**Background**

The branches of a building's heating or chilled water system take too much or too little water unless each is throttled to its share. Commissioning fitters need a manual balancing valve for 3/4 in pipe. It throttles one branch, lets them measure the flow, and shuts the branch for service without losing the setting.

**Goals**

- Turning clockwise shuts the valve. Closing against full pressure takes no more than 3 N m by hand.
- Fully open, the valve passes at least 4 m³/h at a pressure drop of 1 bar (Kv 4).
- The opening is spread over at least 4 turns. It can be read on the valve to a tenth of a turn, right within 0.05 turn.
- Any opening from shut to full can be stored with a common hand tool. The valve can then be shut, and reopened only that far.
- The pressure on each side of the throttling point can be taken with a gauge that has 1/8 in needle probes, with the system under pressure. Both points are reached from one side and cannot be confused.
- Direct cost is at most 15 euros a valve.

**Constraints**

- Both ends take 3/4-14 NPT pipe, which may enter up to 16 mm.
- The water is at up to 20.7 bar (300 psi) and -20 to 121 °C, with antifreeze when cold. The shell is proof tested at 31 bar.
- The pipe end faces are at most 100 mm apart. The valve reaches at most 105 mm above the pipe axis and 50 mm to the side where the gauge is connected.
- The valve hangs on the pipe and weighs at most 0.85 kg.
- 20,000 valves are needed a year.

# The design

**What the hand and the water do to the valve**

Two loads govern: the proof pressure of 31 bar (3.1 N/mm²) and a hand that gives 3 N m, which is 100 N at 30 mm. With an M12 x 1.5 drive thread and usual friction, the thread has an effective lever of 1.2 mm and the thrust bearing 0.7 mm. A hard closing hand therefore gives 3000 / 1.9, or about 1,500 N after the seals' drag. Forcing the valve open against a stop inside the stem bypasses the thrust bearing and adds only 0.25 mm for the stop's own friction: 3000 / 1.45 = 2,100 N.

**Getting the water past the seat**

1. *A lifting disc with a throttle cone.* A ball valve is cheaper, but it opens in a quarter turn and the brief asks for four turns.

2. *A stem that leans 30° from upright toward the outlet.* An upright stem turns the water through 90° at the seat, and Kv has no reserve for that. A 45° lean would be straighter still. But the wheel's rim would then come down to 68.5 x 0.707 - 32.5 x 0.707 = 25 mm above the pipe axis, only 12 mm clear of the pipe. At 30° the lowest edge is 43 mm up, which leaves room for fingers.

3. *A 15 mm seat and 7.5 mm of lift in 5 turns.* The cone starts at 14.7 mm and narrows at once, so the gap keeps growing: about 19 mm² at one turn and 144 mm² at five.

4. *Rubber seals, metal stops.* An EPDM washer, 16 mm across, seals on the seat's cone. The disc's shoulder then lands on metal, which gives the counter a firm zero. A counterbore of 19 x 1.2 mm takes the washer's bulge. The throttle cone clamps the washer from 2 to 1.75 mm, so the jet cannot lift it.

**A wheel that turns but does not rise**

5. *The stem stays at one height and the disc travels.* A rising wheel would lift 7.5 mm, and the counter's teeth overlap by only 1.8 mm. The disc's 16 mm hexagon slides in the bonnet. The thread is left-handed, so clockwise shuts. Its lead angle of 2.5° locks itself.

6. *A thrust washer of bronze faced with PTFE.* It bears on 60 mm²: 1500 / 60 = 25 MPa, too much for plain PTFE. A circlip holds the stem the other way.

**Reading fifty tenths of a turn**

7. *Two number drums in the wheel.* A scale along the lift would have 7.5 / 50 = 0.15 mm per tenth, which nobody can read. A counter base stands still on the bonnet's hexagon while the wheel carries the drums round it. Its 18-tooth crown turns the 18-tooth tenths drum once per turn, and one lug moves the turns drum one digit. A leaf spring moulded into the undercover finishes each step and saves a part.

8. *Zero in steps of 15°.* The base has a 24-point socket, so it sits within 7.5° of true zero. Tooth play adds about 3°, together 0.03 turn.

**Remembering the setting inside the stem**

9. *An M8 x 1 memory screw in the hollow stem.* A 3 mm hex key reaches it through the hollow wheel screw. Its tip meets the floor of the disc's bore and limits the opening. Its 8 mm of travel covers the 7.5 mm lift. The tip's flat is only 5 mm across, so its drag is small beside the screw's thread friction.

**Two pressure points within 50 mm**

10. *Ports tilted 45° to the same side.* Level ports would reach 51.6 mm, over the limit. Upright, the downstream one would run into the leaning neck. A slit EPDM core closes behind the needle, and a cap gives a second seal. The tethers are red upstream and blue downstream.

**The shell, and what 15 euros allows**

11. *A hot forged body in brass CW617N.* A block to cut it from would measure 89 x 37 x 60 mm and weigh 1.7 kg, mostly turned to chips. At 20,000 a year, forging dies pay. The dies part in the plane of the pipe and stem axes. Straight tools reach every passage. At the neck's thread the wall is about 2.3 mm: 3.1 x 12 / 2.3 = 16 MPa at proof pressure.

12. *Turned parts in free-cutting brass C360.* These are the bonnet, stem, disc, throttle cone, memory and wheel screws, ports, core retainers and caps. Standard grooves and thread reliefs keep the lathe work simple.

13. *Moulded parts.* Wheel, undercover and counter base are PA6-GF30, the drums acetal and the tethers TPE. They need draft, even walls and openings along the pull. A metal counter would need cut gears, which the price does not allow.

14. *Rubber and label.* The port cores are compression moulded and slit. Seat washer, cap washers and PET label are die cut.

**Bought parts**

- O-rings in EPDM: 22 x 2 (bonnet), 9.5 x 1.5 (stem, two), 4 x 1 (memory screw), 10 x 1.5 (ports, two), squeezed 17 to 25%
- thrust washer 12.2 x 15.5 x 0.5; circlip DIN 471 12 x 1
- axle pin 2.5 x 24; two tapping screws 2.9 x 9.5

**Order of assembly**

1. Slip the thrust washer over the stem, then fit the O-rings. Run the memory screw into the stem from below.
2. Push the stem with its thrust washer up into the bonnet and fit the circlip.
3. Clamp the seat washer between disc and throttle cone with thread locker. Draw the disc up into its guide.
4. Screw this headwork into the body.
5. Press core and retainer into each port, screw the ports in and test for leaks.
6. Slide the counter base into the undercover. Add the drums at 0.0, with the lug just past them, and push the axle through. Screw the counter into the wheel and stick on the label.
7. With the valve shut and the counter at zero, fit the wheel and its screw with thread locker.
8. Add the tethers and the caps with their washers.

**Check against the brief**

- *Clockwise shuts, 3 N m:* met by estimate. Water on the 16 mm washer gives 2.07 x 201 = 416 N, and squeezing the rubber about 100 N more. That takes 520 x 1.9 = 1.0 N m, which leaves 2 N m for the seals' drag. To be tested.
- *Kv 4:* missed. At 1 bar, 144 mm² x 14.1 m/s x 0.6 gives 4.4 m³/h at the throttle cone alone. A cone 1 mm longer and fuller would open 126 mm² and pass only 3.8; the short one still has 2.6 mm of wall at the end of the disc's stud. But the outlet bore chokes the flow: the raised disc hides the top 5 mm of its 15 and leaves a half oval of only 7 x 14.6 x 0.785 = 80 mm² below, which by the same sum passes 2.4 m³/h. The bore can't simply grow. Only 1.2 mm of wall is left to the downstream port's hole, and 1.4 mm deeper it would cut into the metal that the disc's shoulder lands on. Before release the seat, the lift and the outlet have to be worked out together, because their losses add up; the model doesn't have this yet. The bench test decides, and it must also supply the flow chart.
- *Four turns, read to 0.1 and right within 0.05:* met, with 5 turns and 0.03.
- *Stored opening:* range met, shut to full. If the wheel is forced open, the tip's 5 mm flat bears 3000 / 1.45 / 19.6 = 106 MPa. A 3 mm flat would bear 3000 / 1.35 / 7.1 = 310 MPa, which can flatten it and shift the setting. The wider flat's drag has a lever of 0.25 mm, still well below the 0.6 mm or so of the screw's thread friction. To be tested.
- *Needle probes, one side, told apart:* met; the 3.5 mm bores take the 3.2 mm needles. Resealing of the cores is to be tested.
- *NPT ends:* met, with 16 mm of thread in an 18.2 mm bore.
- *Proof at 31 bar:* to be tested. Thin places are 0.8 mm between the port holes and the pipe sockets, 1.2 mm between the downstream port's hole and the outlet bore and 1.4 mm between that hole and the neck, all with the same water on either side; 1.5 mm in each port at its O-ring groove; and about 2 mm between inlet and seat counterbore.
- *-20 to 121 °C:* to be tested. Neither brass resists dezincification. I took them for price and easy working; hot, aggressive water needs CW602N and C35330. The choice stays open until the buyer has been asked what water the valve will carry.
- *Size:* met. The faces are 89 mm apart, the height is 91 mm, and the side reach is 40 mm, or 44 mm with a tether turned outward. The wheel overhangs the outlet face by about 22 mm, over the pipe.
- *Mass:* met, specified at 0.73 kg. The volumes suggest about 0.61 kg.
- *15 euros:* not costed. Parts, tooling share and assembly time have to be priced and added up before release. The forging, the bar-turned parts and the moulded counter serve the cost limit.
- *20,000 a year:* suits every process chosen.

design.py (build123d, millimetres) builds the pieces and their assembly, and ends with product, the parts list, where each made piece names the folder of its shop programs. Its other words: bodies: what moves as one, the first standing still; joins: how the copies of a body hold; joints: a tree, each at 0 in the pose drawn; after: joints that move first; holds_by: the pair that keeps a setting, or hand, or load; flexible: thin and springy; stops: copies that meet at the end of a range; couples: gears, screws, belts and cables; followers: pushed along until they touch; order: each copy with the way it comes from, and how far; show: about six seconds of the product at work; stands: false if it is held, hung or bolted down; mounted: what a wall, door or bench holds; comes_out: pulls right out; pushed: stays until it is moved on; bends: pressed aside as the other moves; limbs: a latch, tab or flap that bends as part of its piece; yearly: how many are made in a year; spec: the ratings, loads, sizes and flows of such a product. Part 1 of 2:

FILE: design.py
"""Manual Y-pattern balancing valve, 3/4 in, with turn counter, memory stop and two test ports."""
import functools
import math

from build123d import *


# Body: origin in the middle of the pipe axis; the water runs toward -x
LENGTH = 89
END_AF, END_CORNER_R = 31, 1.5
END_START, END_FLAT = 32.5, (35.5, 42)
TUBE_D, SOCKET_START, SOCKET_D = 26.4, 21.5, 30
PIPE_D, PIPE_MINOR, PIPE_PITCH, PIPE_TAPER, PIPE_ROOT = 26.57, 23.67, 1.814, 1 / 16, 0.07  # 3/4-14 NPT, ASME B1.20.1: diameters at the face
PIPE_MOUTH, PIPE_CHAMFER = 27, 1.7
PIPE_THREAD, PIPE_DEPTH = 16, 18.2  # takes a pipe wrench tight and one turn more
PAD_X, PAD_D, MARK_HEIGHT = 27.5, 5.5, 0.5
FLOW_ARROW = [(-5.5, 0), (-2, -2.2), (-2, -0.9), (3.5, -0.9), (3.5, 0.9), (-2, 0.9), (-2, 2.2)]
STOCK, BLEND, BOSS_EDGE = 1, 1.5, 1
WAY_D = 15  # seat bore and both waterways
INLET, OUTLET = (4, -3), (-7, 2.5)  # x and z of the inlet's point and of the outlet's flat end

# Neck: heights along the stem, from the pipe axis
LEAN, STEM_X = 30, 5
NECK_SIDE = [(12.85, -2.5), (14.1, 15), (14.3, 39)]  # radius and height
NECK_RIM_D, NECK_RIM, NECK_TOP = 30.4, 34, 39.5
SEAT, SEAT_CONE, SEAT_BORED, THROAT_D, THROAT_END, CHAMBER_D = 4, 1.9, 6, 14.5, -11.5, 22.5
SEAT_ROOM_D, SEAT_ROOM = 19, 1.2  # takes the seat washer's bulge when the valve is shut
NECK_THREAD_D, NECK_PITCH, NECK_THREAD = 24, 1.5, 18.5  # M24 x 1.5
GLAND_D, GLAND_DEPTH, GLAND_LEAD = 25.2, 3.2, 0.5

# Port bosses: heights along the port, from the pipe axis
PORT_X, PORT_TILT = 20, 45
BOSS_D, BOSS_TOP = 17, 22
RIDGE, RIDGE_Y, RIDGE_Z = (35, 20), 1, 6.5  # where the boss ends behind the parting
PORT_SEAT, SPOT_D = 21.5, 14.5
PORT_D, PORT_PITCH, PORT_RING, PORT_GROOVE = 12, 1, (10, 1.5), 2
BOSS_GLAND_D, BOSS_MOUTH, BOSS_THREAD, BOSS_DRILL, BOSS_DEPTH, TAPPING_D = 12.4, 13.2, 9.5, 11, 11, 4

# Bonnet: origin under its flange
FLANGE_D, FLANGE_H, SLEEVE_D, SLEEVE_TOP = 30, 2.5, 25, 19.5
BONNET_FOOT, BONNET_TOP, BONNET_AF, BONNET_CORNERS = -16, 24.5, 19, 21.6
BONNET_RING, BONNET_GROOVE = (22, 2), 3.15
GUIDE_AF, GUIDE_TOP, SHOULDER, CHIP_ROOM_D, BONNET_BORE = 16.1, 4.35, 7.5, 19, 12

# Stem: origin under its collar
COLLAR_D, COLLAR_H, THRUST_BORE, THRUST_T = 15.5, 3, 12.2, 0.5
STEM_D, STEM_FOOT, STEM_TOP, STEM_AF, STEM_CORNERS, STEM_HEX = 11.94, -21, 35.5, 10, 11.3, 12.8
DRIVE_D, LEAD, TURNS, DRIVE_RELIEF = 12, 1.5, 5, (9.8, 3.15)  # M12 x 1.5 left hand
STEM_RING, STEM_GROOVES, STEM_GROOVE = (9.5, 1.5), (7, 12.5), 2
CLIP_D, CLIP_SLOT, CLIP_T, CLIP_Z = 11.5, 1.1, 1, 20.6  # DIN 471 12 x 1
STOP_D, STOP_PITCH, STOP_DRILL = 8, 1, 7  # M8 x 1 of the memory screw, whose O-ring passes clear of the crests
SCREW_D, SCREW_PITCH, SCREW_DRILL = 7, 1, 6  # M7 of the wheel screw
STEM_THREAD, STEM_DEPTH, STEM_BORE, STEM_BORE_END, KEY_PASSAGE = 14.5, 16, 5.5, 17, 4.2
TOP_THREAD, TOP_DEPTH = 10, 12

# Disc and throttle cone: origin on the shoulder that meets the seat
DISC_D, DISC_HEAD, DISC_NECK_D, DISC_TOP, DISC_AF, DISC_HEX = 19.8, 3, 16, 32, 16, 17
STUD_D, STUD_PITCH, STUD_DRILL, STUD_END, STUD_RELIEF = 6, 0.75, 5.3, -6, (5, 1.5)  # M6 x 0.75
NOSE_D, NOSE_TOP, NOSE_END, NOSE_TIP_D, NOSE_R, NOSE_SLOT = 14.7, -1.75, -7.5, 7.5, 7, (1.5, 1.2)
SEAL_D, SEAL_BORE, SEAL_T, SPIGOT_D = 16, 7.8, 2, 8
DISC_THREAD, DISC_DRILL, DISC_DEPTH, VENT_D, VENT_Z = 23.5, 10.5, 26, 2, 7.3

# Memory screw: origin at its tip; wheel screw: origin under its head
MEMORY_L, MEMORY_D, MEMORY_TIP, MEMORY_THREAD, MEMORY_NOSE = 42.5, 5.42, (5, 1.5), 18.5, (4.9, 1.2)
MEMORY_RING, MEMORY_GROOVE, MEMORY_GROOVE_Z = (4, 1), 1.5, 35
MEMORY_KEY, KEY_DEPTH, KEY_PILOT = 3, 3, 3.5  # 3 mm hex key, ISO 2936
HEAD_D, HEAD_H, SHANK_L, SHANK_RELIEF, SCREW_KEY, SCREW_SOCKET, SCREW_BORE = 11.5, 3.5, 10.5, (5.7, 1.6), 4, 2.2, 3.9  # 4 mm hex key

# Handwheel, undercover and counter base: origin in the plane of the wheel's rim, windows toward -y
WHEEL_RIM, WHEEL_TURN = 68.5, 14
WHEEL_D, WAIST_D, WHEEL_H, DOME_R = 65, 43.8, 22.2, 140
LOBE_ROOT, LOBE_TIP = (14, 12.9), (32, 9.9)  # radius and half width
WALL, DRAFT, CORE_DRAFT, WHEEL_EDGE = 1.8, 1, 0.7, 1.2
WELL_D, WELL_FLOOR, HUB_D, SOCKET_AF = 12.5, 12.5, 15.2, 10.05
WIRE_SLOT, WIRE_SLOT_X = (4.5, 1.5), 11.3
WINDOWS, WINDOW, SILL, SILL_Y = (15.4, 22.8), (6.5, 5), (18, 18.7), 20
FUNNELS, FUNNEL = (16.8, 24.8), (11.5, 11)  # the bevel round each window, at the height of the crown
LABEL, LABEL_R, LABEL_T, LABEL_Y, LABEL_SINK = (11.5, 16.5), 0.6, 0.2, 18.2, 0.6
SIGN_X, SIGN_Y, SIGN, SIGN_DEPTH, ARROW_R, ARROW_ANGLE = 11, 11, (4.5, 1), 0.4, 16, 22
POST_X, POST_D, POST_HOLE, POST_DEPTH = 24, 5.8, 2.5, 12.8
RIB_T, RIB_X, ROOT_R, SILL_PAD = 0.9, 5.5, 0.6, (11.5, 17.2)
COVER_Z, COVER_T, COVER_HOLE, PLAY = 4, 1.5, 3.2, 0.3
GATE_FLAT = 29.6  # on one lobe of the undercover, it keeps the gate's vestige off the wheel's wall
BASE_D, BASE_T, BASE_TOP, BASE_COLLAR_D = 40.5, 1.8, -0.8, 25.6
BASE_POINTS, HUB_PILOT = 24, 2  # the base takes the bonnet's hexagon every 15 degrees
LEDGE_W, LEDGE_LAP, LEDGE_T, PEG_D, PEGS = 8, 1, 1.2, 2, (18, 25)

# Counter: places along the axle are radii of the wheel
AXLE_D, AXLE_L, AXLE_HOLE, AXLE_Z, AXLE_START, AXLE_PLAY = 2.5, 24, 2.65, 9.7, 6.65, 0.25
DRUM_D, DRUM_HUB_D, DRUM_WALL, DRUM_BORE, TICK = 15.5, 4.4, 1.3, 2.7, 0.4
TENTHS, UNITS, BRACKET = (8, 17.4, 17.7), (17.9, 25.3, 28.1), (28.4, 30)  # a drum's start and the ends of its band and hub
MODULE, TEETH, GEAR_W, BACKLASH = 1, 18, 2.4, 0.1
CROWN, CROWN_TOOTH = (8.6, 9.9), (1.9, 0.7, 2.3)  # a tooth's root, tip and height
STEPS, STAR_W, STAR_ROOT_D, STAR_TOOTH, CAM_D = 8, 2.7, 11.4, (1.6, 0.6), (4.6, 6)  # the turns drum reads 0 to 7
LUG, LUG_W, LUG_TOP, LUG_ANGLE = (18.7, 19.7), 1.6, 3.5, 72
DETENT, DETENT_X, DETENT_T, DETENT_NOSE, PRELOAD = (25.8, 27.6), 3.2, (1, 0.8), 0.8, 0.35
DRUM_ROOM, GEAR_ROOM, HOOD_FLOOR, HOOD_R, HOOD_EDGE, BRACKET_W = 14, 19, -1, 1.2, 1.8, 6

# Test port: origin at its foot
PORT_THREAD, PORT_SHOULDER = 5.5, 7.5
PORT_COLLAR_D, PORT_COLLAR, PORT_TUBE_D = 13.9, 10, 11
PORT_AF, PORT_HEX, PORT_CHAMFER, PORT_TOP = 14, (24, 27.5), (16.6, 0.75), 35.5
CAP_THREAD_D, CAP_PITCH, PORT_NECK, PORT_TIP = 8, 0.75, (7, 2), (6.8, 1.2)  # M8 x 0.75
PROBE_D, CORE_BORE, CORE_SEAT, CORE_LEAD = 3.5, 7, 21, 0.4  # takes a 1/8 in gauge needle
CORE_D, CORE_L, CORE_BAND, CORE_TAIL_D = 8, 12, 4, 5  # core and needle fill 84% of the chamber
DIMPLE, SLIT = (3, 1.3, 1.5), (3, 0.05)  # the dimple's mouth, floor and depth
RETAINER_D, RETAINER_L, RETAINER_KNURLS = 7.08, 5, 24  # over the knurl

# Cap: origin at its mouth; tether: origin under its lower ring
CAP_FOOT, CAP_D, CAP_H, KNURLS, KNURL_DEPTH = 43.4, 11.8, 8.2, 36, 0.2
CAP_LIP, CAP_GROOVE, CAP_TURNS = 0.9, (10, 1.85), 8
CAP_THREAD, CAP_DRILL, CAP_DEPTH, WASHER_D, WASHER_T = 5.5, 7.3, 6.95, 7.7, 1  # the washer stays in the cap by its oversize
TETHER_FOOT, RING_D, RING_T, RING_STEP, RING_HOLES = 41.6, 16.6, 1.6, 2.8, (7.2, 10.3)
STRAP_W, STRAP_T, LOOP_X, LOOP_R, TETHER_TURNS = 3.4, 1.3, 13, 3.2, (128, 33)

# Shop allowances
REAM_STOCK, REAM_SHORT, KEY_PLAY, LEAD_IN = 0.2, 0.8, 0.05, 30

# Places
SET_TURNS = 2.5
AXIS_Z = END_AF / math.sqrt(3) - END_CORNER_R * (2 / math.sqrt(3) - 1)
NECK = Pos(STEM_X, 0, 0) * Rot(0, -LEAN, 0)
BOSSES = [Pos(x, 0, 0) * Rot(PORT_TILT, 0, 0) for x in (PORT_X, -PORT_X)]
STEM_Z = NECK_TOP + SHOULDER - THRUST_T - COLLAR_H
PORT_FOOT = PORT_SEAT - PORT_SHOULDER
DISC_Z = SEAT + SET_TURNS * LEAD
MEMORY_Z = STEM_Z + STEM_BORE_END - MEMORY_L
HUB_TOP = STEM_Z + STEM_TOP - WHEEL_RIM
BASE_FOOT = NECK_TOP + SLEEVE_TOP - WHEEL_RIM
BASE_UNDER = BASE_TOP - BASE_T
NOTCH = (CAM_D[1] - CAM_D[0]) / 2
DOME = Pos(0, 0, WHEEL_H - DOME_R)
LABEL_SEAT = DOME * Rot(-math.degrees(math.asin(LABEL_Y / DOME_R)), 0, 0) * Pos(0, 0, DOME_R - LABEL_SINK)
UP = (Align.CENTER, Align.CENTER, Align.MIN)


def point(d):
    """Length of a 118 degree drill point."""
    return d / 2 / math.tan(math.radians(59))


def lead_in(d):
    """Length of a cone that narrows by d to lead an O-ring in."""
    return d / 2 / math.tan(math.radians(LEAD_IN))


def turned(*outline, at=Location()):
    """Revolves an outline of (diameter, height), closed along its axis."""
    corners = [(d / 2, z) for d, z in outline]
    corners = [(0, corners[0][1])] * (corners[0][0] > 0) + corners + [(0, corners[-1][1])] * (corners[-1][0] > 0)
    with BuildPart() as solid:
        with BuildSketch(Plane.XZ):
            Polygon(*corners, align=None)
        revolve(axis=Axis.Z)
    return at * solid.part


def reamed(d, mouth, floor):
    """A flat-bottomed hole that is reamed nearly to its floor."""
    return turned((d, mouth), (d, floor - REAM_SHORT), (d - REAM_STOCK, floor - REAM_SHORT), (d - REAM_STOCK, floor))


def ring(bore, outside, z, height):
    """A washer, or what a grooving tool takes."""
    with BuildPart() as solid:
        with BuildSketch(Plane.XY.offset(z)):
            Circle(outside / 2)
            Circle(bore / 2, mode=Mode.SUBTRACT)
        extrude(amount=height)
    return solid.part


def hexagon(af, z, height, outside=None):
    """A hexagon with flats toward y, or what milling one takes from a round of that outside diameter."""
    with BuildPart() as solid:
        with BuildSketch(Plane.XY.offset(z)):
            if outside:
                Circle(outside / 2)
            RegularPolygon(af / 2, 6, major_radius=False, mode=Mode.SUBTRACT if outside else Mode.ADD)
        extrude(amount=height)
    return solid.part


def knurl(d, count, z, height):
    """The flutes of a straight knurl."""
    with BuildPart() as flutes:
        with BuildSketch(Plane.XY.offset(z)), PolarLocations(d / 2, count):
            RegularPolygon(KNURL_DEPTH, 4)
        extrude(amount=height)
    return flutes.part


@functools.cache
def make_forging():
    """The body as it leaves the dies, which part at y = 0."""
    end, along = LENGTH / 2, Rot(0, 90, 0)
    with BuildPart() as spanner_end:
        with BuildSketch(Plane.YZ.offset(END_START - 1)) as flats:
            RegularPolygon(END_AF / 2, 6, major_radius=False, rotation=30)
            fillet(flats.vertices(), END_CORNER_R)
        extrude(amount=end - END_START + 4)
        add(turned((SOCKET_D - 2, END_START - 0.6), (2 * AXIS_Z + 1, END_FLAT[0] + 0.3), (2 * AXIS_Z + 1, END_FLAT[1] - 0.3),
                   (END_AF - 4, end + STOCK), (0, end + STOCK + 1.2), at=along), mode=Mode.INTERSECT)
    with BuildPart() as neck:
        with BuildSketch(Plane.XZ):
            with BuildLine():
                side = ThreePointArc(*NECK_SIDE)
                Polyline(side @ 1, (0, NECK_SIDE[2][1]), (0, -8), (9, -8), side @ 0)
            make_face()
        revolve(axis=Axis.Z)
    with BuildPart() as boss:
        with BuildSketch(Plane(BOSSES[0] * Pos(0, 0, BOSS_TOP))):
            SlotOverall(BOSS_D + 1, BOSS_D, rotation=90)
        with BuildSketch(Plane.XZ.offset(-RIDGE_Y)), Locations((PORT_X, RIDGE_Z)):
            SlotOverall(*RIDGE, rotation=90)
        loft(ruled=True)
        ends = boss.faces().filter_by(GeomType.PLANE).sort_by(Axis.Y)
        fillet(ends[0].edges() + ends[-1].edges(), BOSS_EDGE)
    with BuildPart() as forging:
        half = [(TUBE_D, SOCKET_START - 1.5), (SOCKET_D, SOCKET_START + 1), (SOCKET_D, END_FLAT[0] + 3)]
        add(turned(*[(d, -x) for d, x in half[::-1]], *half, at=along))
        fillet(forging.edges().filter_by(GeomType.CIRCLE).filter_by_position(Axis.X, -PAD_X, PAD_X), 2 * BLEND)
        for branch, radius in ((NECK * Rot(0, 0, 90) * neck.part, 2 * BLEND), (boss.part, BLEND), (Pos(-2 * PORT_X, 0, 0) * boss.part, BLEND)):
            before = forging.part
            add(branch)
            fillet(new_edges(before, branch, combined=forging.part), radius)
        add(turned((NECK_RIM_D - 3, NECK_RIM - 1.5), (NECK_RIM_D, NECK_RIM), (NECK_RIM_D, NECK_TOP - 0.6),
                   (NECK_RIM_D - 2.4, NECK_TOP + STOCK), (0, NECK_TOP + STOCK + 1.2), at=NECK))
        add([spanner_end.part, Rot(0, 0, 180) * spanner_end.part])
        with BuildSketch(Plane.XZ.offset(TUBE_D / 2 - 0.5)):
            Polygon(*FLOW_ARROW, align=None)
        extrude(amount=0.5 + MARK_HEIGHT, taper=10)
        with BuildSketch(Plane.XZ.offset(SOCKET_D / 2 - 0.5)), Locations((PAD_X, 0), (-PAD_X, 0)):
            Circle(PAD_D / 2)
        extrude(amount=0.5 + MARK_HEIGHT / 2, taper=10)
    return forging.part


PIPE_BORE = [(PIPE_MOUTH, 0), *[(PIPE_MINOR - depth * PIPE_TAPER, -depth) for depth in (PIPE_CHAMFER, PIPE_DEPTH)]]


@functools.cache
def pipe_thread():
    """The groove of the taper thread, turn by turn from outside the face at z = 0."""
    height, turns = (PIPE_D - PIPE_MINOR) / 2 + 0.03, []
    root, crest = PIPE_ROOT / 2, PIPE_ROOT / 2 + height * math.tan(math.radians(30))
    for k in range(-1, math.ceil(PIPE_THREAD / PIPE_PITCH)):
        depth = min((k + 1) * PIPE_PITCH, PIPE_THREAD)
        radius = (PIPE_D - depth * PIPE_TAPER) / 2
        with BuildPart() as groove:
            with BuildLine():
                Helix(PIPE_PITCH, depth - k * PIPE_PITCH, radius, cone_angle=math.degrees(math.atan(PIPE_TAPER / 2)))
            with BuildSketch(Plane.XZ), Locations((radius, 0)):
                Polygon((0, -root), (0, root), (-height, crest), (-height - 0.5, crest), (-height - 0.5, -crest), (-height, -crest), align=None)
            sweep(is_frenet=True)
        turns.append(Pos(0, 0, -depth) * Rot(0, 0, -360 * depth / PIPE_PITCH) * groove.part)
    return turns


def make_body():
    """The inlet runs under the seat and the outlet over it; each port taps one of them through the flat floor of its hole."""
    end, gland = LENGTH / 2, NECK_TOP - GLAND_DEPTH
    with BuildPart() as body:
        add(make_forging())
        for side, (x, z), tip in ((1, INLET, point(WAY_D)), (-1, OUTLET, 0)):
            along = Rot(0, 90 * side, 0)
            add(turned((40, 5), (40, 0), *PIPE_BORE, at=along * Pos(0, 0, end)), mode=Mode.SUBTRACT)
            for turn in pipe_thread():
                add(along * Pos(0, 0, end) * turn, mode=Mode.SUBTRACT)
            add(turned((0, 0), (WAY_D, tip), (WAY_D, end), at=Pos(x, 0, z) * along), mode=Mode.SUBTRACT)
        add(turned((0, THROAT_END), (THROAT_D, THROAT_END + point(THROAT_D)), (THROAT_D, SEAT - SEAT_BORED), (WAY_D, SEAT - SEAT_BORED),
                   (WAY_D, SEAT - SEAT_CONE), (WAY_D + 2 * (SEAT_CONE - SEAT_ROOM), SEAT - SEAT_ROOM), (SEAT_ROOM_D, SEAT - SEAT_ROOM), (SEAT_ROOM_D, SEAT), (CHAMBER_D, SEAT),
                   (CHAMBER_D, NECK_TOP - NECK_THREAD), (NECK_THREAD_D, NECK_TOP - NECK_THREAD), (NECK_THREAD_D, gland), (GLAND_D, gland),
                   (GLAND_D, NECK_TOP - GLAND_LEAD), (GLAND_D + 2 * GLAND_LEAD, NECK_TOP), (34, NECK_TOP), (34, NECK_TOP + 5), at=NECK), mode=Mode.SUBTRACT)
        gland, thread, floor = PORT_SEAT - PORT_GROOVE, PORT_SEAT - BOSS_THREAD, PORT_SEAT - BOSS_DEPTH
        for boss in BOSSES:
            add(turned((0, 0), (TAPPING_D, point(TAPPING_D)), (TAPPING_D, floor), (BOSS_DRILL, floor), (BOSS_DRILL, thread),
                       (PORT_D, thread), (PORT_D, gland), (BOSS_GLAND_D, gland), (BOSS_GLAND_D, PORT_SEAT - lead_in(BOSS_MOUTH - BOSS_GLAND_D)), (BOSS_MOUTH, PORT_SEAT),
                       (SPOT_D, PORT_SEAT), (SPOT_D, PORT_SEAT + 10), at=boss), mode=Mode.SUBTRACT)
    return body.part


BONNET_LOWER = [(NECK_THREAD_D - 2, BONNET_FOOT), (NECK_THREAD_D, BONNET_FOOT + 1), (NECK_THREAD_D, 0), (FLANGE_D - 0.6, 0), (FLANGE_D, 0.3)]
BONNET_UPPER = [(FLANGE_D, FLANGE_H - 0.7), (FLANGE_D - 1.4, FLANGE_H), (SLEEVE_D + 2, FLANGE_H + 0.3), (SLEEVE_D, FLANGE_H + 1.5), (SLEEVE_D, SLEEVE_TOP - 0.4),
                (SLEEVE_D - 0.8, SLEEVE_TOP), (BONNET_CORNERS, SLEEVE_TOP), (BONNET_CORNERS, BONNET_TOP - 0.6), (BONNET_CORNERS - 1.2, BONNET_TOP)]
BONNET_INSIDE = [(GUIDE_AF + 0.9, BONNET_FOOT), (GUIDE_AF - 0.1, BONNET_FOOT + 0.5), (GUIDE_AF - 0.1, SHOULDER), (BONNET_BORE + 0.8, SHOULDER),
                 (BONNET_BORE, SHOULDER + 1), (BONNET_BORE, BONNET_TOP)]


def make_bonnet():
    with BuildPart() as bonnet:
        add(turned(*BONNET_LOWER, *BONNET_UPPER))
        add(ring(BONNET_RING[0], FLANGE_D, -BONNET_GROOVE, BONNET_GROOVE), mode=Mode.SUBTRACT)
        add(turned(*BONNET_INSIDE), mode=Mode.SUBTRACT)
        add(turned((CHIP_ROOM_D, GUIDE_TOP), (CHIP_ROOM_D, SHOULDER)), mode=Mode.SUBTRACT)
        add(hexagon(GUIDE_AF, BONNET_FOOT, GUIDE_TOP - BONNET_FOOT), mode=Mode.SUBTRACT)
        add(hexagon(BONNET_AF, SLEEVE_TOP, BONNET_TOP, SLEEVE_D), mode=Mode.SUBTRACT)
    return bonnet.part


STEM_LOWER = [(DRIVE_D - 2, STEM_FOOT), (DRIVE_D, STEM_FOOT + 1), (DRIVE_D, 0), (COLLAR_D - 0.6, 0), (COLLAR_D, 0.3)]

STEM_UPPER = [(COLLAR_D, COLLAR_H), (STEM_D, COLLAR_H), (STEM_D, STEM_TOP - STEM_HEX), (STEM_CORNERS, STEM_TOP - STEM_HEX + 0.8),
              (STEM_CORNERS, STEM_TOP - 0.5), (STEM_CORNERS - 1, STEM_TOP)]

def make_stem():
    thread, floor, top = STEM_FOOT + STEM_THREAD, STEM_FOOT + STEM_DEPTH, STEM_TOP - TOP_DEPTH
    with BuildPart() as stem:
        add(turned(*STEM_LOWER, *STEM_UPPER))
        add(ring(DRIVE_RELIEF[0], COLLAR_D, -DRIVE_RELIEF[1], DRIVE_RELIEF[1]), mode=Mode.SUBTRACT)
        add([ring(STEM_RING[0], COLLAR_D, z, STEM_GROOVE) for z in STEM_GROOVES], mode=Mode.SUBTRACT)
        add(ring(CLIP_D, COLLAR_D, CLIP_Z, CLIP_SLOT), mode=Mode.SUBTRACT)
        add(turned((STOP_D, STEM_FOOT), (STOP_D, thread), (STOP_DRILL, thread), (STOP_DRILL, floor), (0, floor + lead_in(STOP_DRILL))), mode=Mode.SUBTRACT)
        add(reamed(STEM_BORE, STEM_FOOT, STEM_BORE_END), mode=Mode.SUBTRACT)
        add(turned((KEY_PASSAGE, STEM_BORE_END), (KEY_PASSAGE, top - point(SCREW_DRILL - KEY_PASSAGE)), (SCREW_DRILL, top),
                   (SCREW_DRILL, STEM_TOP - TOP_THREAD), (SCREW_D, STEM_TOP - TOP_THREAD), (SCREW_D, STEM_TOP)), mode=Mode.SUBTRACT)
        add(hexagon(STEM_AF, STEM_TOP - STEM_HEX, STEM_HEX, COLLAR_D), mode=Mode.SUBTRACT)
    return stem.part


DISC_LOWER = [(STUD_D - 1, STUD_END), (STUD_D, STUD_END + 0.5), (STUD_D, 0), (DISC_D, 0)]
DISC_UPPER = [(DISC_D, DISC_HEAD - 1), (DISC_D - 1.6, DISC_HEAD), (DISC_D - 1.6, DISC_TOP - 0.8), (DISC_D - 3.2, DISC_TOP)]


def make_disc():
    with BuildPart() as disc:
        add(turned(*DISC_LOWER, *DISC_UPPER))
        add(ring(STUD_RELIEF[0], DISC_D, -STUD_RELIEF[1], STUD_RELIEF[1]), mode=Mode.SUBTRACT)
        add(ring(DISC_NECK_D, DISC_D, DISC_HEAD, DISC_TOP - DISC_HEX - DISC_HEAD), mode=Mode.SUBTRACT)
        add(hexagon(DISC_AF, DISC_TOP - DISC_HEX, DISC_HEX, DISC_D), mode=Mode.SUBTRACT)
        add(turned((DISC_DRILL, DISC_TOP - DISC_DEPTH), (DISC_DRILL, DISC_TOP - DISC_THREAD), (DRIVE_D, DISC_TOP - DISC_THREAD), (DRIVE_D, DISC_TOP)), mode=Mode.SUBTRACT)
        with BuildSketch(Plane.XZ), Locations((0, VENT_Z)):
            Circle(VENT_D / 2)
        extrude(amount=DISC_D, mode=Mode.SUBTRACT)
    return disc.part


def make_throttle_cone():
    """Screwed home on the disc's stud, it clamps the seat washer. It narrows from its top edge on, so the flow rises with every tenth of a turn."""
    with BuildPart() as cone:
        with BuildSketch(Plane.XZ):
            with BuildLine():
                nose = RadiusArc((NOSE_TIP_D / 2, NOSE_END), (NOSE_D / 2, NOSE_TOP), -NOSE_R)
                Polyline(nose @ 1, (SPIGOT_D / 2, NOSE_TOP), (SPIGOT_D / 2, 0), (STUD_D / 2, 0), (STUD_D / 2, NOSE_END), nose @ 0)
            make_face()
        revolve(axis=Axis.Z)
        with BuildSketch(Plane.XY.offset(NOSE_END)):  # for a screwdriver
            Rectangle(NOSE_D, NOSE_SLOT[0])
        extrude(amount=NOSE_SLOT[1], mode=Mode.SUBTRACT)
    return cone.part


def make_seat_washer():
    """Its free edge seals on the seat's cone."""
    return ring(SEAL_BORE, SEAL_D, 0, SEAL_T)


MEMORY_LOWER = [(MEMORY_TIP[0], 0), (STOP_D, MEMORY_TIP[1])]
MEMORY_UPPER = [(STOP_D, MEMORY_THREAD - 1.3), (MEMORY_D, MEMORY_THREAD), (MEMORY_D, MEMORY_L - MEMORY_NOSE[1]), (MEMORY_NOSE[0], MEMORY_L)]


def make_memory_screw():
    """Run down in the stem, its tip meets the floor of the disc and limits the lift. The tip is small, so that the disc's drag can't turn it."""
    floor = MEMORY_L - KEY_PILOT
    with BuildPart() as screw:
        add(turned(*MEMORY_LOWER, *MEMORY_UPPER))
        add(ring(MEMORY_RING[0], STOP_D, MEMORY_GROOVE_Z, MEMORY_GROOVE), mode=Mode.SUBTRACT)
        add(turned((0, floor - point(MEMORY_KEY)), (MEMORY_KEY, floor), (MEMORY_KEY, MEMORY_L)), mode=Mode.SUBTRACT)
        add(hexagon(MEMORY_KEY + KEY_PLAY, MEMORY_L - KEY_DEPTH, KEY_DEPTH), mode=Mode.SUBTRACT)
    return screw.part


WHEEL_SCREW = [(SCREW_D - 1.4, -SHANK_L), (SCREW_D, 0.7 - SHANK_L), (SCREW_D, 0), (HEAD_D, 0), (HEAD_D, HEAD_H - 0.5), (HEAD_D - 1, HEAD_H)]


def make_wheel_screw():
    with BuildPart() as screw:
        add(turned(*WHEEL_SCREW))
        add(ring(SHANK_RELIEF[0], HEAD_D, -SHANK_RELIEF[1], SHANK_RELIEF[1]), mode=Mode.SUBTRACT)
        Hole(SCREW_BORE / 2)  # passes the memory screw's key
        add(hexagon(SCREW_KEY + KEY_PLAY, HEAD_H - SCREW_SOCKET, SCREW_SOCKET), mode=Mode.SUBTRACT)
    return screw.part


def wheel_outline(inset=0.0, corner=1.8):
    root, tip = (LOBE_ROOT[0], LOBE_ROOT[1] - inset), (LOBE_TIP[0] - inset, LOBE_TIP[1] - 0.8 * inset)
    with BuildSketch() as lobe:
        with BuildLine():
            end = ThreePointArc(tip, (WHEEL_D / 2 - inset, 0), (tip[0], -tip[1]))
            Polyline(end @ 1, (root[0], -root[1]), root, tip)
        make_face()
    with BuildSketch() as outline:
        Circle(WAIST_D / 2 - inset)
        with PolarLocations(0, 4):
            add(lobe.sketch)
        fillet(outline.vertices(), corner)
    return outline.sketch


def dome(sink=0.0):
    return DOME * Rot(90, 0, 0) * Rot(0, 0, -90) * Solid.make_sphere(DOME_R - sink)


def wheel_room(wall):
    """What lies inside a wall of that thickness."""
    with BuildPart() as room:
        extrude(wheel_outline(wall, 1), WHEEL_H, taper=DRAFT)
        add(dome(wall), mode=Mode.INTERSECT)
        fillet(room.faces().filter_by(GeomType.SPHERE).edges(), ROOT_R)
    return room.part


def strip(width, start, end, x=0):
    """A rectangle between two radii of the windows' lobe."""
    return Pos(x, -(start + end) / 2) * Rectangle(width, end - start, mode=Mode.PRIVATE)


def make_handwheel():
    ledge = Plane.XY.offset(COVER_Z + COVER_T)
    with BuildPart() as inside:
        with BuildSketch():
            Circle(HUB_D / 2 - 0.1)
        extrude(amount=WHEEL_H, taper=-CORE_DRAFT)
        with BuildSketch(ledge):
            with Locations((POST_X, 0), (-POST_X, 0)):
                Circle(POST_D / 2)
            with PolarLocations((HUB_D + WAIST_D) / 4, 2, 45, 180):
                Rectangle((WAIST_D - HUB_D) / 2 + 1, RIB_T)
            with Locations((RIB_X, WALL - WHEEL_D / 2), (-RIB_X, WALL - WHEEL_D / 2)):
                Rectangle(RIB_T, 5)
        extrude(amount=WHEEL_H, taper=-CORE_DRAFT)
        with BuildSketch(Plane.XY.offset(SILL[0])), Locations((0, -SILL_Y)):
            Rectangle(*SILL_PAD)
        extrude(amount=4, taper=-DRAFT)
        add(wheel_room(WALL / 2), mode=Mode.INTERSECT)
    with BuildPart() as signs:
        with BuildSketch(Plane.XY.offset(WHEEL_H)):
            with Locations((SIGN_X, SIGN_Y), (SIGN_X, -SIGN_Y)):
                Rectangle(*SIGN, rotation=90)
            with Locations((SIGN_X, SIGN_Y)):
                Rectangle(*SIGN)
            SlotArc(CenterArc((0, 0), ARROW_R, 2 - ARROW_ANGLE, 2 * ARROW_ANGLE - 4), SIGN[1])
            for side in (1, -1):
                with Locations(Rot(0, 0, ARROW_ANGLE * side) * Pos(ARROW_R, 0)):
                    RegularPolygon(1.6, 3, rotation=90 * side)
        extrude(amount=-3)
        add(dome(SIGN_DEPTH), mode=Mode.SUBTRACT)
    with BuildPart() as wheel:
        extrude(wheel_outline(), WHEEL_H + 1, taper=DRAFT)
        add(dome(), mode=Mode.INTERSECT)
        fillet(wheel.faces().filter_by(GeomType.SPHERE).edges(), WHEEL_EDGE)
        add(wheel_room(WALL), mode=Mode.SUBTRACT)
        add(inside.part)
        with BuildSketch():  # centres the counter base
            Circle(HUB_D / 2 - 0.1)
        extrude(amount=-HUB_PILOT, taper=CORE_DRAFT)
        add(turned((SCREW_D + 0.4, HUB_TOP), (SCREW_D + 0.4, WELL_FLOOR), (WELL_D - 0.3, WELL_FLOOR), (WELL_D, WHEEL_H)), mode=Mode.SUBTRACT)
        with BuildSketch(Plane.XY.offset(HUB_TOP)):
            RegularPolygon(SOCKET_AF / 2, 6, major_radius=False)
        extrude(amount=-HUB_TOP - HUB_PILOT, taper=-CORE_DRAFT, mode=Mode.SUBTRACT)
        with BuildSketch(Plane.XZ.offset(AXLE_START - AXLE_PLAY)), Locations((0, AXLE_Z)):  # slots in hub and wall shut the axle in endwise
            Circle(AXLE_HOLE / 2)
        extrude(amount=AXLE_L + 2 * AXLE_PLAY, mode=Mode.SUBTRACT)
        with BuildSketch(Plane.XY.offset(AXLE_Z)):
            add(strip(AXLE_HOLE, BRACKET[0], AXLE_START + AXLE_L + AXLE_PLAY))
        extrude(amount=-AXLE_Z, taper=-CORE_DRAFT, mode=Mode.SUBTRACT)
        with BuildSketch(Plane.XY.offset(AXLE_Z + PLAY)), Locations((0, AXLE_PLAY - AXLE_START)):  # room for the undercover's fork
            Rectangle(HUB_D, 2, align=(Align.CENTER, Align.MAX))
        extrude(amount=-WHEEL_H, taper=-CORE_DRAFT, mode=Mode.SUBTRACT)
        with BuildSketch(ledge), Locations((POST_X, 0), (-POST_X, 0)):
            Circle(POST_HOLE / 2)
        extrude(amount=POST_DEPTH, taper=CORE_DRAFT, mode=Mode.SUBTRACT)
        for window, funnel in zip(WINDOWS, FUNNELS):
            for z, y, size in ((SILL[0], window, WINDOW), (SILL[1], window, WINDOW), (WHEEL_H, funnel, FUNNEL)):
                with BuildSketch(Plane.XY.offset(z)), Locations((0, -y)):
                    Rectangle(*size)
            loft(ruled=True, mode=Mode.SUBTRACT)
        with BuildSketch(Plane.XY.offset(WHEEL_H)), Locations((WIRE_SLOT_X, 0), (-WIRE_SLOT_X, 0)):
            SlotOverall(*WIRE_SLOT)
        extrude(amount=-3, mode=Mode.SUBTRACT)
        with BuildSketch(Plane.XY.offset(WHEEL_H)):
            SlotOverall(WELL_D + 3.4, WIRE_SLOT[1])
        extrude(amount=-1.2, mode=Mode.SUBTRACT)
        with BuildSketch(Plane(LABEL_SEAT)):
            RectangleRounded(LABEL[0] + 0.4, LABEL[1] + 0.4, LABEL_R + 0.2)
        extrude(amount=1, taper=-15, mode=Mode.SUBTRACT)
        add(signs.part, mode=Mode.SUBTRACT)
    return wheel.part


def make_label():
    with BuildPart() as label:
        with BuildSketch():
            RectangleRounded(*LABEL, LABEL_R)
        extrude(amount=LABEL_T)
    return label.part


def cover_pockets():
    """The room in the undercover's hood, and over its two ledges."""
    top = COVER_Z + COVER_T
    with BuildPart() as pockets:
        with BuildSketch(Plane.XY.offset(top)) as hood:
            add(strip(DRUM_ROOM, UNITS[0], BRACKET[0]))
            fillet(hood.vertices().group_by(Axis.Y)[0], HOOD_R)
        extrude(amount=HOOD_FLOOR - top, taper=CORE_DRAFT)
        with BuildSketch(Plane.XY.offset(top)), PolarLocations(0, 2):
            add(strip(LEDGE_W + 2, BASE_D / 2 - 3, BASE_D / 2 + PLAY + 0.1))
        extrude(amount=BASE_UNDER - PLAY - top, taper=CORE_DRAFT)
    return pockets.part


def make_undercover():
    """Closes the wheel from below. Its bracket and fork carry the axle, and its hood shields the turns drum and carries the detent.
    The counter base slides in between its ledges and pegs, and so stays in mesh when the wheel is taken off."""
    top, bridge, rim = COVER_Z + COVER_T, (AXLE_START, TENTHS[0] - PLAY), BASE_D / 2 + PLAY
    face, back = DETENT_X - 0.1, DETENT_X - 0.1 + DETENT_T[1]
    with BuildPart() as detent:  # as moulded; the cam holds it back by the preload
        with BuildSketch(Plane.XZ.offset(DETENT[0])):
            Polygon((DETENT_X, HOOD_FLOOR), (DETENT_X + DETENT_T[0], HOOD_FLOOR), (back, AXLE_Z + DETENT_NOSE), (face, AXLE_Z + DETENT_NOSE),
                    (CAM_D[0] / 2 - PRELOAD, AXLE_Z), (face, AXLE_Z - DETENT_NOSE), align=None)
        extrude(amount=DETENT[1] - DETENT[0])
        with BuildSketch(Plane.XY.offset(HOOD_FLOOR)):
            add(strip(DRUM_ROOM, *DETENT))
        extrude(amount=DRUM_D, taper=CORE_DRAFT, mode=Mode.INTERSECT)
    with BuildPart() as hood:
        with BuildSketch(Plane.XY.offset(COVER_Z)) as plan:
            add(strip(DRUM_ROOM + 2 * LEDGE_T, rim, BRACKET[0] + LEDGE_T))
            fillet(plan.vertices().group_by(Axis.Y)[0], HOOD_R + LEDGE_T)
        extrude(amount=HOOD_FLOOR - LEDGE_T - COVER_Z, taper=CORE_DRAFT)
        fillet(hood.edges().group_by(Axis.Z)[0].sort_by(Axis.Y)[:-1], HOOD_EDGE)
    with BuildPart() as cover:
        with BuildSketch(Plane.XY.offset(COVER_Z)):
            add(wheel_outline(WALL + PLAY, 1))
            split(bisect_by=Plane.YZ.offset(GATE_FLAT), keep=Keep.BOTTOM)
            Circle(HUB_D / 2 + PLAY, mode=Mode.SUBTRACT)
            add(strip(HUB_D, *bridge))
            add(strip(GEAR_ROOM, bridge[1], TENTHS[0] + GEAR_W + 3 * PLAY), mode=Mode.SUBTRACT)
            add(strip(DRUM_ROOM, bridge[1], rim), mode=Mode.SUBTRACT)
            with Locations((POST_X, 0), (-POST_X, 0)):
                Circle(COVER_HOLE / 2, mode=Mode.SUBTRACT)
        extrude(amount=COVER_T)
        add(hood.part)
        with BuildSketch(Plane.XY.offset(COVER_Z)), PolarLocations(0, 2):
            add(strip(LEDGE_W, BASE_D / 2 - LEDGE_LAP, rim + COVER_T))
        extrude(amount=BASE_UNDER - PLAY - LEDGE_T - COVER_Z, taper=CORE_DRAFT)
        add(cover_pockets(), mode=Mode.SUBTRACT)
        with BuildSketch(Plane.XY.offset(COVER_Z)), GridLocations(*PEGS, 2, 2):
            Circle(PEG_D / 2)
        extrude(amount=BASE_TOP + PLAY - COVER_Z, taper=DRAFT)
        for places, height in ((bridge, AXLE_Z), (BRACKET, AXLE_Z + BRACKET_W / 2)):
            with BuildSketch(Plane.XY.offset(top)):
                add(strip(BRACKET_W, *places))
            extrude(amount=height - top, taper=CORE_DRAFT)
        with BuildSketch(Plane.XZ), Locations((0, AXLE_Z)):
            Circle(AXLE_HOLE / 2)
        extrude(amount=WHEEL_D / 2, mode=Mode.SUBTRACT)
        with BuildSketch(Plane.XY.offset(HOOD_FLOOR)):  # drains the hood, and lets the mould form the detent's nose
            add(strip(DETENT_X, *DETENT, DETENT_X / 2))
        extrude(amount=-LEDGE_T, mode=Mode.SUBTRACT)
        add(detent.part)
    return cover.part


def make_counter_base():
    """Captive in the wheel, it stands still on the bonnet. Its crown turns the tenths drum, and its lug moves the turns drum one digit in each turn."""
    root, tip, height = CROWN_TOOTH
    with BuildPart() as tooth:
        with BuildSketch(Plane.XZ.offset(CROWN[0])):
            Polygon((-root / 2, BASE_TOP), (root / 2, BASE_TOP), (tip / 2, BASE_TOP + height), (-tip / 2, BASE_TOP + height), align=None)
        extrude(amount=CROWN[1] - CROWN[0])
    with BuildPart() as base:
        add(turned((BASE_COLLAR_D - 0.2, BASE_FOOT), (BASE_COLLAR_D, BASE_UNDER), (BASE_D - 0.1, BASE_UNDER), (BASE_D, BASE_TOP)))
        fillet(base.edges().filter_by_position(Axis.Z, BASE_UNDER - 0.1, BASE_UNDER + 0.1).sort_by(SortBy.LENGTH)[0], ROOT_R)
        with BuildSketch(Plane.XY.offset(BASE_UNDER)), PolarLocations(0, BASE_POINTS // 6, 0, 60):
            RegularPolygon(BONNET_AF / 2 + 0.05, 6, major_radius=False)
        extrude(amount=BASE_FOOT - BASE_UNDER, taper=-CORE_DRAFT, mode=Mode.SUBTRACT)
        Hole((HUB_D + PLAY) / 2)
        with PolarLocations(0, TEETH):
            add(tooth.part)
        with BuildSketch(Plane.XY.offset(BASE_TOP)), PolarLocations(sum(LUG) / 2, 1, LUG_ANGLE):
            Rectangle(LUG[1] - LUG[0], LUG_W)
        extrude(amount=LUG_TOP - BASE_TOP, taper=DRAFT)
    return base.part


def drum_band(start, places, digits):
    """The cored band that carries the digits, with a tick for each, and the hub."""
    inner, floor, end, hub = DRUM_D - 2 * DRUM_WALL, start + 0.8, places[1] - places[0], places[2] - places[0]
    with BuildPart() as band:
        add(turned((DRUM_D, start), (DRUM_D - 0.14, end), (inner, end), (inner - 0.2, floor), (DRUM_HUB_D + 0.15, floor), (DRUM_HUB_D, hub)))
        fillet(band.edges().filter_by_position(Axis.Z, floor - 0.1, floor + 0.1), ROOT_R)
        with BuildSketch(Plane.XY.offset(start)), PolarLocations(DRUM_D / 2, digits, 90):
            Polygon((-TICK, 0), (TICK, -2.5 * TICK), (TICK, 2.5 * TICK), align=None)
        extrude(amount=end - start, taper=-CORE_DRAFT, mode=Mode.SUBTRACT)
    return band.part


def make_tenths_drum():
    pitch, angle = MODULE * TEETH / 2, math.radians(20)
    base = pitch * math.cos(angle)

    def flank(r):
        roll = math.acos(min(base / r, 1))
        half = (math.pi * MODULE / 2 - BACKLASH) / (2 * pitch) + math.tan(angle) - angle - math.tan(roll) + roll
        return r * math.cos(half), r * math.sin(half)

    with BuildSketch() as tooth:
        with BuildLine():
            side = ThreePointArc(flank(base), flank(pitch + 0.2), flank(pitch + MODULE))
            Line(side @ 1, ((side @ 1).X, 0))
            Polyline(side @ 0, flank(pitch - 1.5 * MODULE), (flank(pitch - 1.5 * MODULE)[0], 0))
            mirror(about=Plane.XZ)
        make_face()
    with BuildPart() as drum:
        with BuildSketch():
            Circle(pitch - 1.25 * MODULE)
            with PolarLocations(0, TEETH):
                add(tooth.sketch)
        extrude(amount=GEAR_W)
        add(drum_band(GEAR_W, TENTHS, 10))
        Hole(DRUM_BORE / 2)
    return drum.part


def make_turns_drum():
    """The lug throws the star until the detent is in the cam's next notch, which centres the digit and holds it."""
    root, tip = STAR_TOOTH
    with BuildPart() as drum:
        with BuildSketch():
            Circle(STAR_ROOT_D / 2)
            with PolarLocations(0, STEPS, 90):
                Polygon((STAR_ROOT_D / 2 - 0.2, -root / 2), (DRUM_D / 2, -tip / 2), (DRUM_D / 2, tip / 2), (STAR_ROOT_D / 2 - 0.2, root / 2), align=None)
        extrude(amount=STAR_W)
        with BuildSketch():
            Circle(STAR_ROOT_D / 2 - DRUM_WALL)
            Circle(DRUM_HUB_D / 2, mode=Mode.SUBTRACT)
        extrude(amount=STAR_W - 0.5, taper=DRAFT, mode=Mode.SUBTRACT)
        add(drum_band(STAR_W, UNITS, STEPS))
        with BuildSketch(Plane.XY.offset(STAR_W)):
            Circle(CAM_D[1] / 2)
            with PolarLocations(CAM_D[1] / 2, STEPS):
                RegularPolygon(NOTCH, 4, mode=Mode.SUBTRACT)
        extrude(amount=UNITS[2] - UNITS[0] - STAR_W)
        Hole(DRUM_BORE / 2)
    return drum.part


PORT_LOWER = [(PORT_D - 1.6, 0), (PORT_D, 0.8), (PORT_D, PORT_SHOULDER), (PORT_COLLAR_D, PORT_SHOULDER), (PORT_COLLAR_D, PORT_COLLAR), (PORT_TUBE_D, PORT_COLLAR + 1.4),
              (PORT_TUBE_D, PORT_HEX[0]), (PORT_AF, PORT_HEX[0]), (PORT_CHAMFER[0], PORT_HEX[0] + PORT_CHAMFER[1])]
PORT_UPPER = [(PORT_CHAMFER[0], PORT_HEX[1] - PORT_CHAMFER[1]), (PORT_AF, PORT_HEX[1]), (CAP_THREAD_D, PORT_HEX[1]), (CAP_THREAD_D, PORT_TOP - PORT_TIP[1] - 0.6),
              (PORT_TIP[0], PORT_TOP - PORT_TIP[1]), (PORT_TIP[0], PORT_TOP)]

def make_test_port():
    with BuildPart() as port:
        add(hexagon(PORT_AF, 0, PORT_TOP))
        add(turned(*PORT_LOWER, *PORT_UPPER), mode=Mode.INTERSECT)
        add(ring(PORT_RING[0], PORT_AF, PORT_THREAD, PORT_GROOVE), mode=Mode.SUBTRACT)
        add(ring(PORT_NECK[0], PORT_AF, PORT_HEX[1], PORT_NECK[1]), mode=Mode.SUBTRACT)
        add(reamed(CORE_BORE, 0, CORE_SEAT), mode=Mode.SUBTRACT)
        add(turned((CORE_BORE + 2 * CORE_LEAD, 0), (CORE_BORE, CORE_LEAD)), mode=Mode.SUBTRACT)
        Hole(PROBE_D / 2)
    return port.part


def make_core_moulding():
    mouth, floor, depth = DIMPLE
    band = CORE_L - 1 - CORE_BAND
    with BuildPart() as core:
        add(turned((CORE_TAIL_D, 0), (CORE_D - 2, band - 1), (CORE_D, band), (CORE_D, CORE_L - 1), (CORE_D - 2, CORE_L)))
        add([turned((mouth, 0), (floor, band - 0.5)), turned((floor, CORE_L - depth), (mouth, CORE_L))], mode=Mode.SUBTRACT)
    return core.part


def make_port_core():
    """Slit from dimple to dimple; its squeeze in the port keeps the slit shut."""
    with BuildPart() as core:
        add(make_core_moulding())
        Box(*SLIT, CORE_L, align=UP, mode=Mode.SUBTRACT)
    return core.part


RETAINER = [(RETAINER_D, 0), (RETAINER_D, RETAINER_L - 0.7), (RETAINER_D - 0.6, RETAINER_L)]


def make_core_retainer():
    with BuildPart() as bush:
        add(turned(*RETAINER))
        add(knurl(RETAINER_D, RETAINER_KNURLS, 0, RETAINER_L), mode=Mode.SUBTRACT)
        Hole(PROBE_D / 2)
    return bush.part


CAP = [(CAP_D - 1.2, 0), (CAP_D, 0.6), (CAP_D, CAP_H - 0.6), (CAP_D - 1.2, CAP_H)]


def make_cap():
    with BuildPart() as cap:
        add(turned(*CAP))
        add(ring(CAP_GROOVE[0], CAP_D + 1, CAP_LIP, CAP_GROOVE[1]), mode=Mode.SUBTRACT)
        add(turned((CAP_THREAD_D, 0), (CAP_THREAD_D, CAP_THREAD), (CAP_DRILL, CAP_THREAD), (CAP_DRILL, CAP_DEPTH)), mode=Mode.SUBTRACT)
        add(knurl(CAP_D, KNURLS, CAP_LIP + CAP_GROOVE[1], CAP_H), mode=Mode.SUBTRACT)
    return cap.part


def make_cap_washer():
    with BuildPart() as washer:
        Cylinder(WASHER_D / 2, WASHER_T, align=UP)
    return washer.part


def make_tether():
    middle = (RING_STEP + RING_T) / 2

    def loop(half, radius):
        with BuildSketch() as drop:
            with BuildLine():
                root, flare, bend = RING_D / 2 - 1.5, RING_D / 2, LOOP_X - radius / 4
                side = Polyline((bend, -radius), (flare, -half), (root, -half), (root, half), (flare, half), (bend, radius))
                TangentArc(side @ 1, side @ 0, tangent=side % 1)
            make_face()
        return drop.sketch

    with BuildPart() as tether:
        for z, hole in zip((0, RING_STEP), RING_HOLES):
            with BuildSketch(Plane.XZ) as section:
                Polygon((hole / 2, z), (RING_D / 2, z + 0.12), (RING_D / 2, z + RING_T - 0.12), (hole / 2, z + RING_T), align=None)
                fillet(section.vertices().group_by(Axis.X)[-1], 0.5)
            revolve(axis=Axis.Z)
        with BuildSketch(Plane.XZ), Locations((0, middle)):
            add(loop(middle - 0.2, LOOP_R))
            add(loop(middle - 0.2 - STRAP_T, LOOP_R - STRAP_T), mode=Mode.SUBTRACT)
        extrude(amount=STRAP_W / 2, both=True)
    return tether.part


def make_o_ring(bore, cord):
    with BuildPart() as seal:
        Torus((bore + cord) / 2, cord / 2)
    return seal.part


def make_thrust_washer():
    return ring(THRUST_BORE, COLLAR_D, 0, THRUST_T)


def make_circlip():
    inner = CLIP_D / 2
    with BuildPart() as clip:
        with BuildSketch():
            with Locations((0, 0.35)):
                Circle(inner + 1.45)
            with Locations((0, -inner)):
                Rectangle(10, 6.6)
            Circle(inner + 3.3, mode=Mode.INTERSECT)
            Circle(inner, mode=Mode.SUBTRACT)
            Rectangle(3.3, CLIP_D, align=(Align.CENTER, Align.MAX), mode=Mode.SUBTRACT)
            with Locations((3.35, -6.5), (-3.35, -6.5)):
                Circle(0.85, mode=Mode.SUBTRACT)
        extrude(amount=CLIP_T)
    return clip.part


def make_axle():
    return turned((AXLE_D - 0.5, 0), (AXLE_D, 0.3), (AXLE_D, AXLE_L - 0.3), (AXLE_D - 0.5, AXLE_L))


def make_cover_screw():
    return turned((0.6, -9.5), (2.9, -7.2), (2.9, 0), (5.5, 0), (5.5, 1.4), (3.6, 2.4))


PIPE = Pos(0, 0, AXIS_Z)


def on_stem(height):
    return PIPE * NECK * Pos(0, 0, height) * Rot(0, 0, WHEEL_TURN)


def on_axle(radius):
    return on_stem(WHEEL_RIM) * Pos(0, -radius, AXLE_Z) * Rot(90, 0, 0)


def on_ports(height):
    return [PIPE * boss * Pos(0, 0, height) for boss in BOSSES]


if __name__ == "__main__":
    port, core, retainer, cap, washer, tether = make_test_port(), make_port_core(), make_core_retainer(), make_cap(), make_cap_washer(), make_tether()
    assembly = Compound(children=[
        PIPE * make_body(),  # Body-1
        on_stem(NECK_TOP) * make_bonnet(),  # Bonnet-1
        on_stem(NECK_TOP - BONNET_GROOVE / 2) * make_o_ring(*BONNET_RING),  # Bonnet O-ring-1
        on_stem(STEM_Z) * make_stem(),  # Stem-1
        *[on_stem(STEM_Z + z + STEM_GROOVE / 2) * make_o_ring(*STEM_RING) for z in STEM_GROOVES],  # Stem O-ring
        on_stem(STEM_Z + COLLAR_H) * make_thrust_washer(),  # Thrust washer-1
        on_stem(STEM_Z + CLIP_Z) * make_circlip(),  # Circlip-1
        on_stem(DISC_Z) * make_disc(),  # Disc-1
        on_stem(DISC_Z - SEAL_T) * make_seat_washer(),  # Seat washer-1
        on_stem(DISC_Z) * make_throttle_cone(),  # Throttle cone-1
        on_stem(MEMORY_Z) * make_memory_screw(),  # Memory screw-1
        on_stem(MEMORY_Z + MEMORY_GROOVE_Z + MEMORY_GROOVE / 2) * make_o_ring(*MEMORY_RING),  # Memory O-ring-1
        on_stem(WHEEL_RIM) * make_counter_base(),  # Counter base-1
        on_stem(WHEEL_RIM) * make_handwheel(),  # Handwheel-1
        on_stem(WHEEL_RIM) * make_undercover(),  # Undercover-1
        *[on_stem(WHEEL_RIM + COVER_Z) * Pos(x, 0, 0) * Rot(180, 0, 0) * make_cover_screw() for x in (POST_X, -POST_X)],  # Cover screw
        on_axle(AXLE_START) * make_axle(),  # Drum axle-1
        on_axle(TENTHS[0]) * make_tenths_drum(),  # Tenths drum-1
        on_axle(UNITS[0]) * make_turns_drum(),  # Turns drum-1
        on_stem(WHEEL_RIM + WELL_FLOOR) * make_wheel_screw(),  # Wheel screw-1
        on_stem(WHEEL_RIM) * LABEL_SEAT * make_label(),  # Label-1
        *[place * port for place in on_ports(PORT_FOOT)],  # Test port
        *[place * make_o_ring(*PORT_RING) for place in on_ports(PORT_SEAT - PORT_GROOVE / 2)],  # Port O-ring
        *[place * core for place in on_ports(PORT_FOOT + CORE_SEAT - CORE_L)],  # Port core
        *[place * retainer for place in on_ports(PORT_FOOT)],  # Core retainer
        *[place * cap for place in on_ports(CAP_FOOT)],  # Cap
        *[place * washer for place in on_ports(CAP_FOOT + CAP_DEPTH - WASHER_T)],  # Cap washer
        on_ports(TETHER_FOOT)[0] * Rot(0, 0, TETHER_TURNS[0]) * tether,  # Red tether-1
        on_ports(TETHER_FOOT)[1] * Rot(0, 0, TETHER_TURNS[1]) * tether,  # Blue tether-1
    ])


def made(folder, material="brass C360", finish="brass", **more):
    return {"folder": folder, "material": material, "finish": finish, **more}


def o_ring(bore, cord):
    return {"bought": f"ORING {bore}x{cord}", "material": "rubber EPDM", "finish": "black rubber"}


def thread(male, d, pitch, start, end, at=Location()):
    return {"male": male, "d": d, "pitch": pitch, "from": list((at * Pos(0, 0, start)).position), "to": list((at * Pos(0, 0, end)).position)}


def spot(place):
    return list(place.position)


def way(place, sign=1):
    return list(Plane(place).z_dir * sign)


STEM_UP, STEM_DOWN, AXLE_OUT, ACROSS = way(on_stem(0)), way(on_stem(0), -1), way(on_axle(0)), list(Plane(on_stem(0)).x_dir)
PORT_UP, PORT_DOWN = way(on_ports(0)[0]), way(on_ports(0)[0], -1)
SHUT, OPEN = -360 * SET_TURNS, 360 * (TURNS - SET_TURNS)
MEMORY_SET = 360 * (MEMORY_Z - DISC_Z - DISC_TOP + DISC_DEPTH) / STOP_PITCH
MEMORY_TRAVEL = 360 * (MEMORY_Z - SEAT - DISC_TOP + DISC_DEPTH) / STOP_PITCH
DETENT_SWING = math.ceil(math.degrees((PRELOAD + NOTCH) / (AXLE_Z - HOOD_FLOOR)))


def put(name, side=None, travel=None):
    return {"put": [name]} if side is None else {"put": [name], "from": side, "travel": travel}


product = {
    "name": "Balancing valve 3/4 in",
    "yearly": 20000,
    "pieces": {
        "Body": made("body", "brass CW617N", threads=[
            thread(False, NECK_THREAD_D, NECK_PITCH, NECK_TOP - GLAND_DEPTH, NECK_TOP - NECK_THREAD, NECK),
            *[thread(False, PORT_D, PORT_PITCH, PORT_SEAT - PORT_GROOVE, PORT_SEAT - BOSS_THREAD, boss) for boss in BOSSES],
            *[thread(False, PIPE_D, PIPE_PITCH, LENGTH / 2, LENGTH / 2 - PIPE_THREAD, Rot(0, a, 0)) | {"taper": "1:16"} for a in (90, -90)]]),
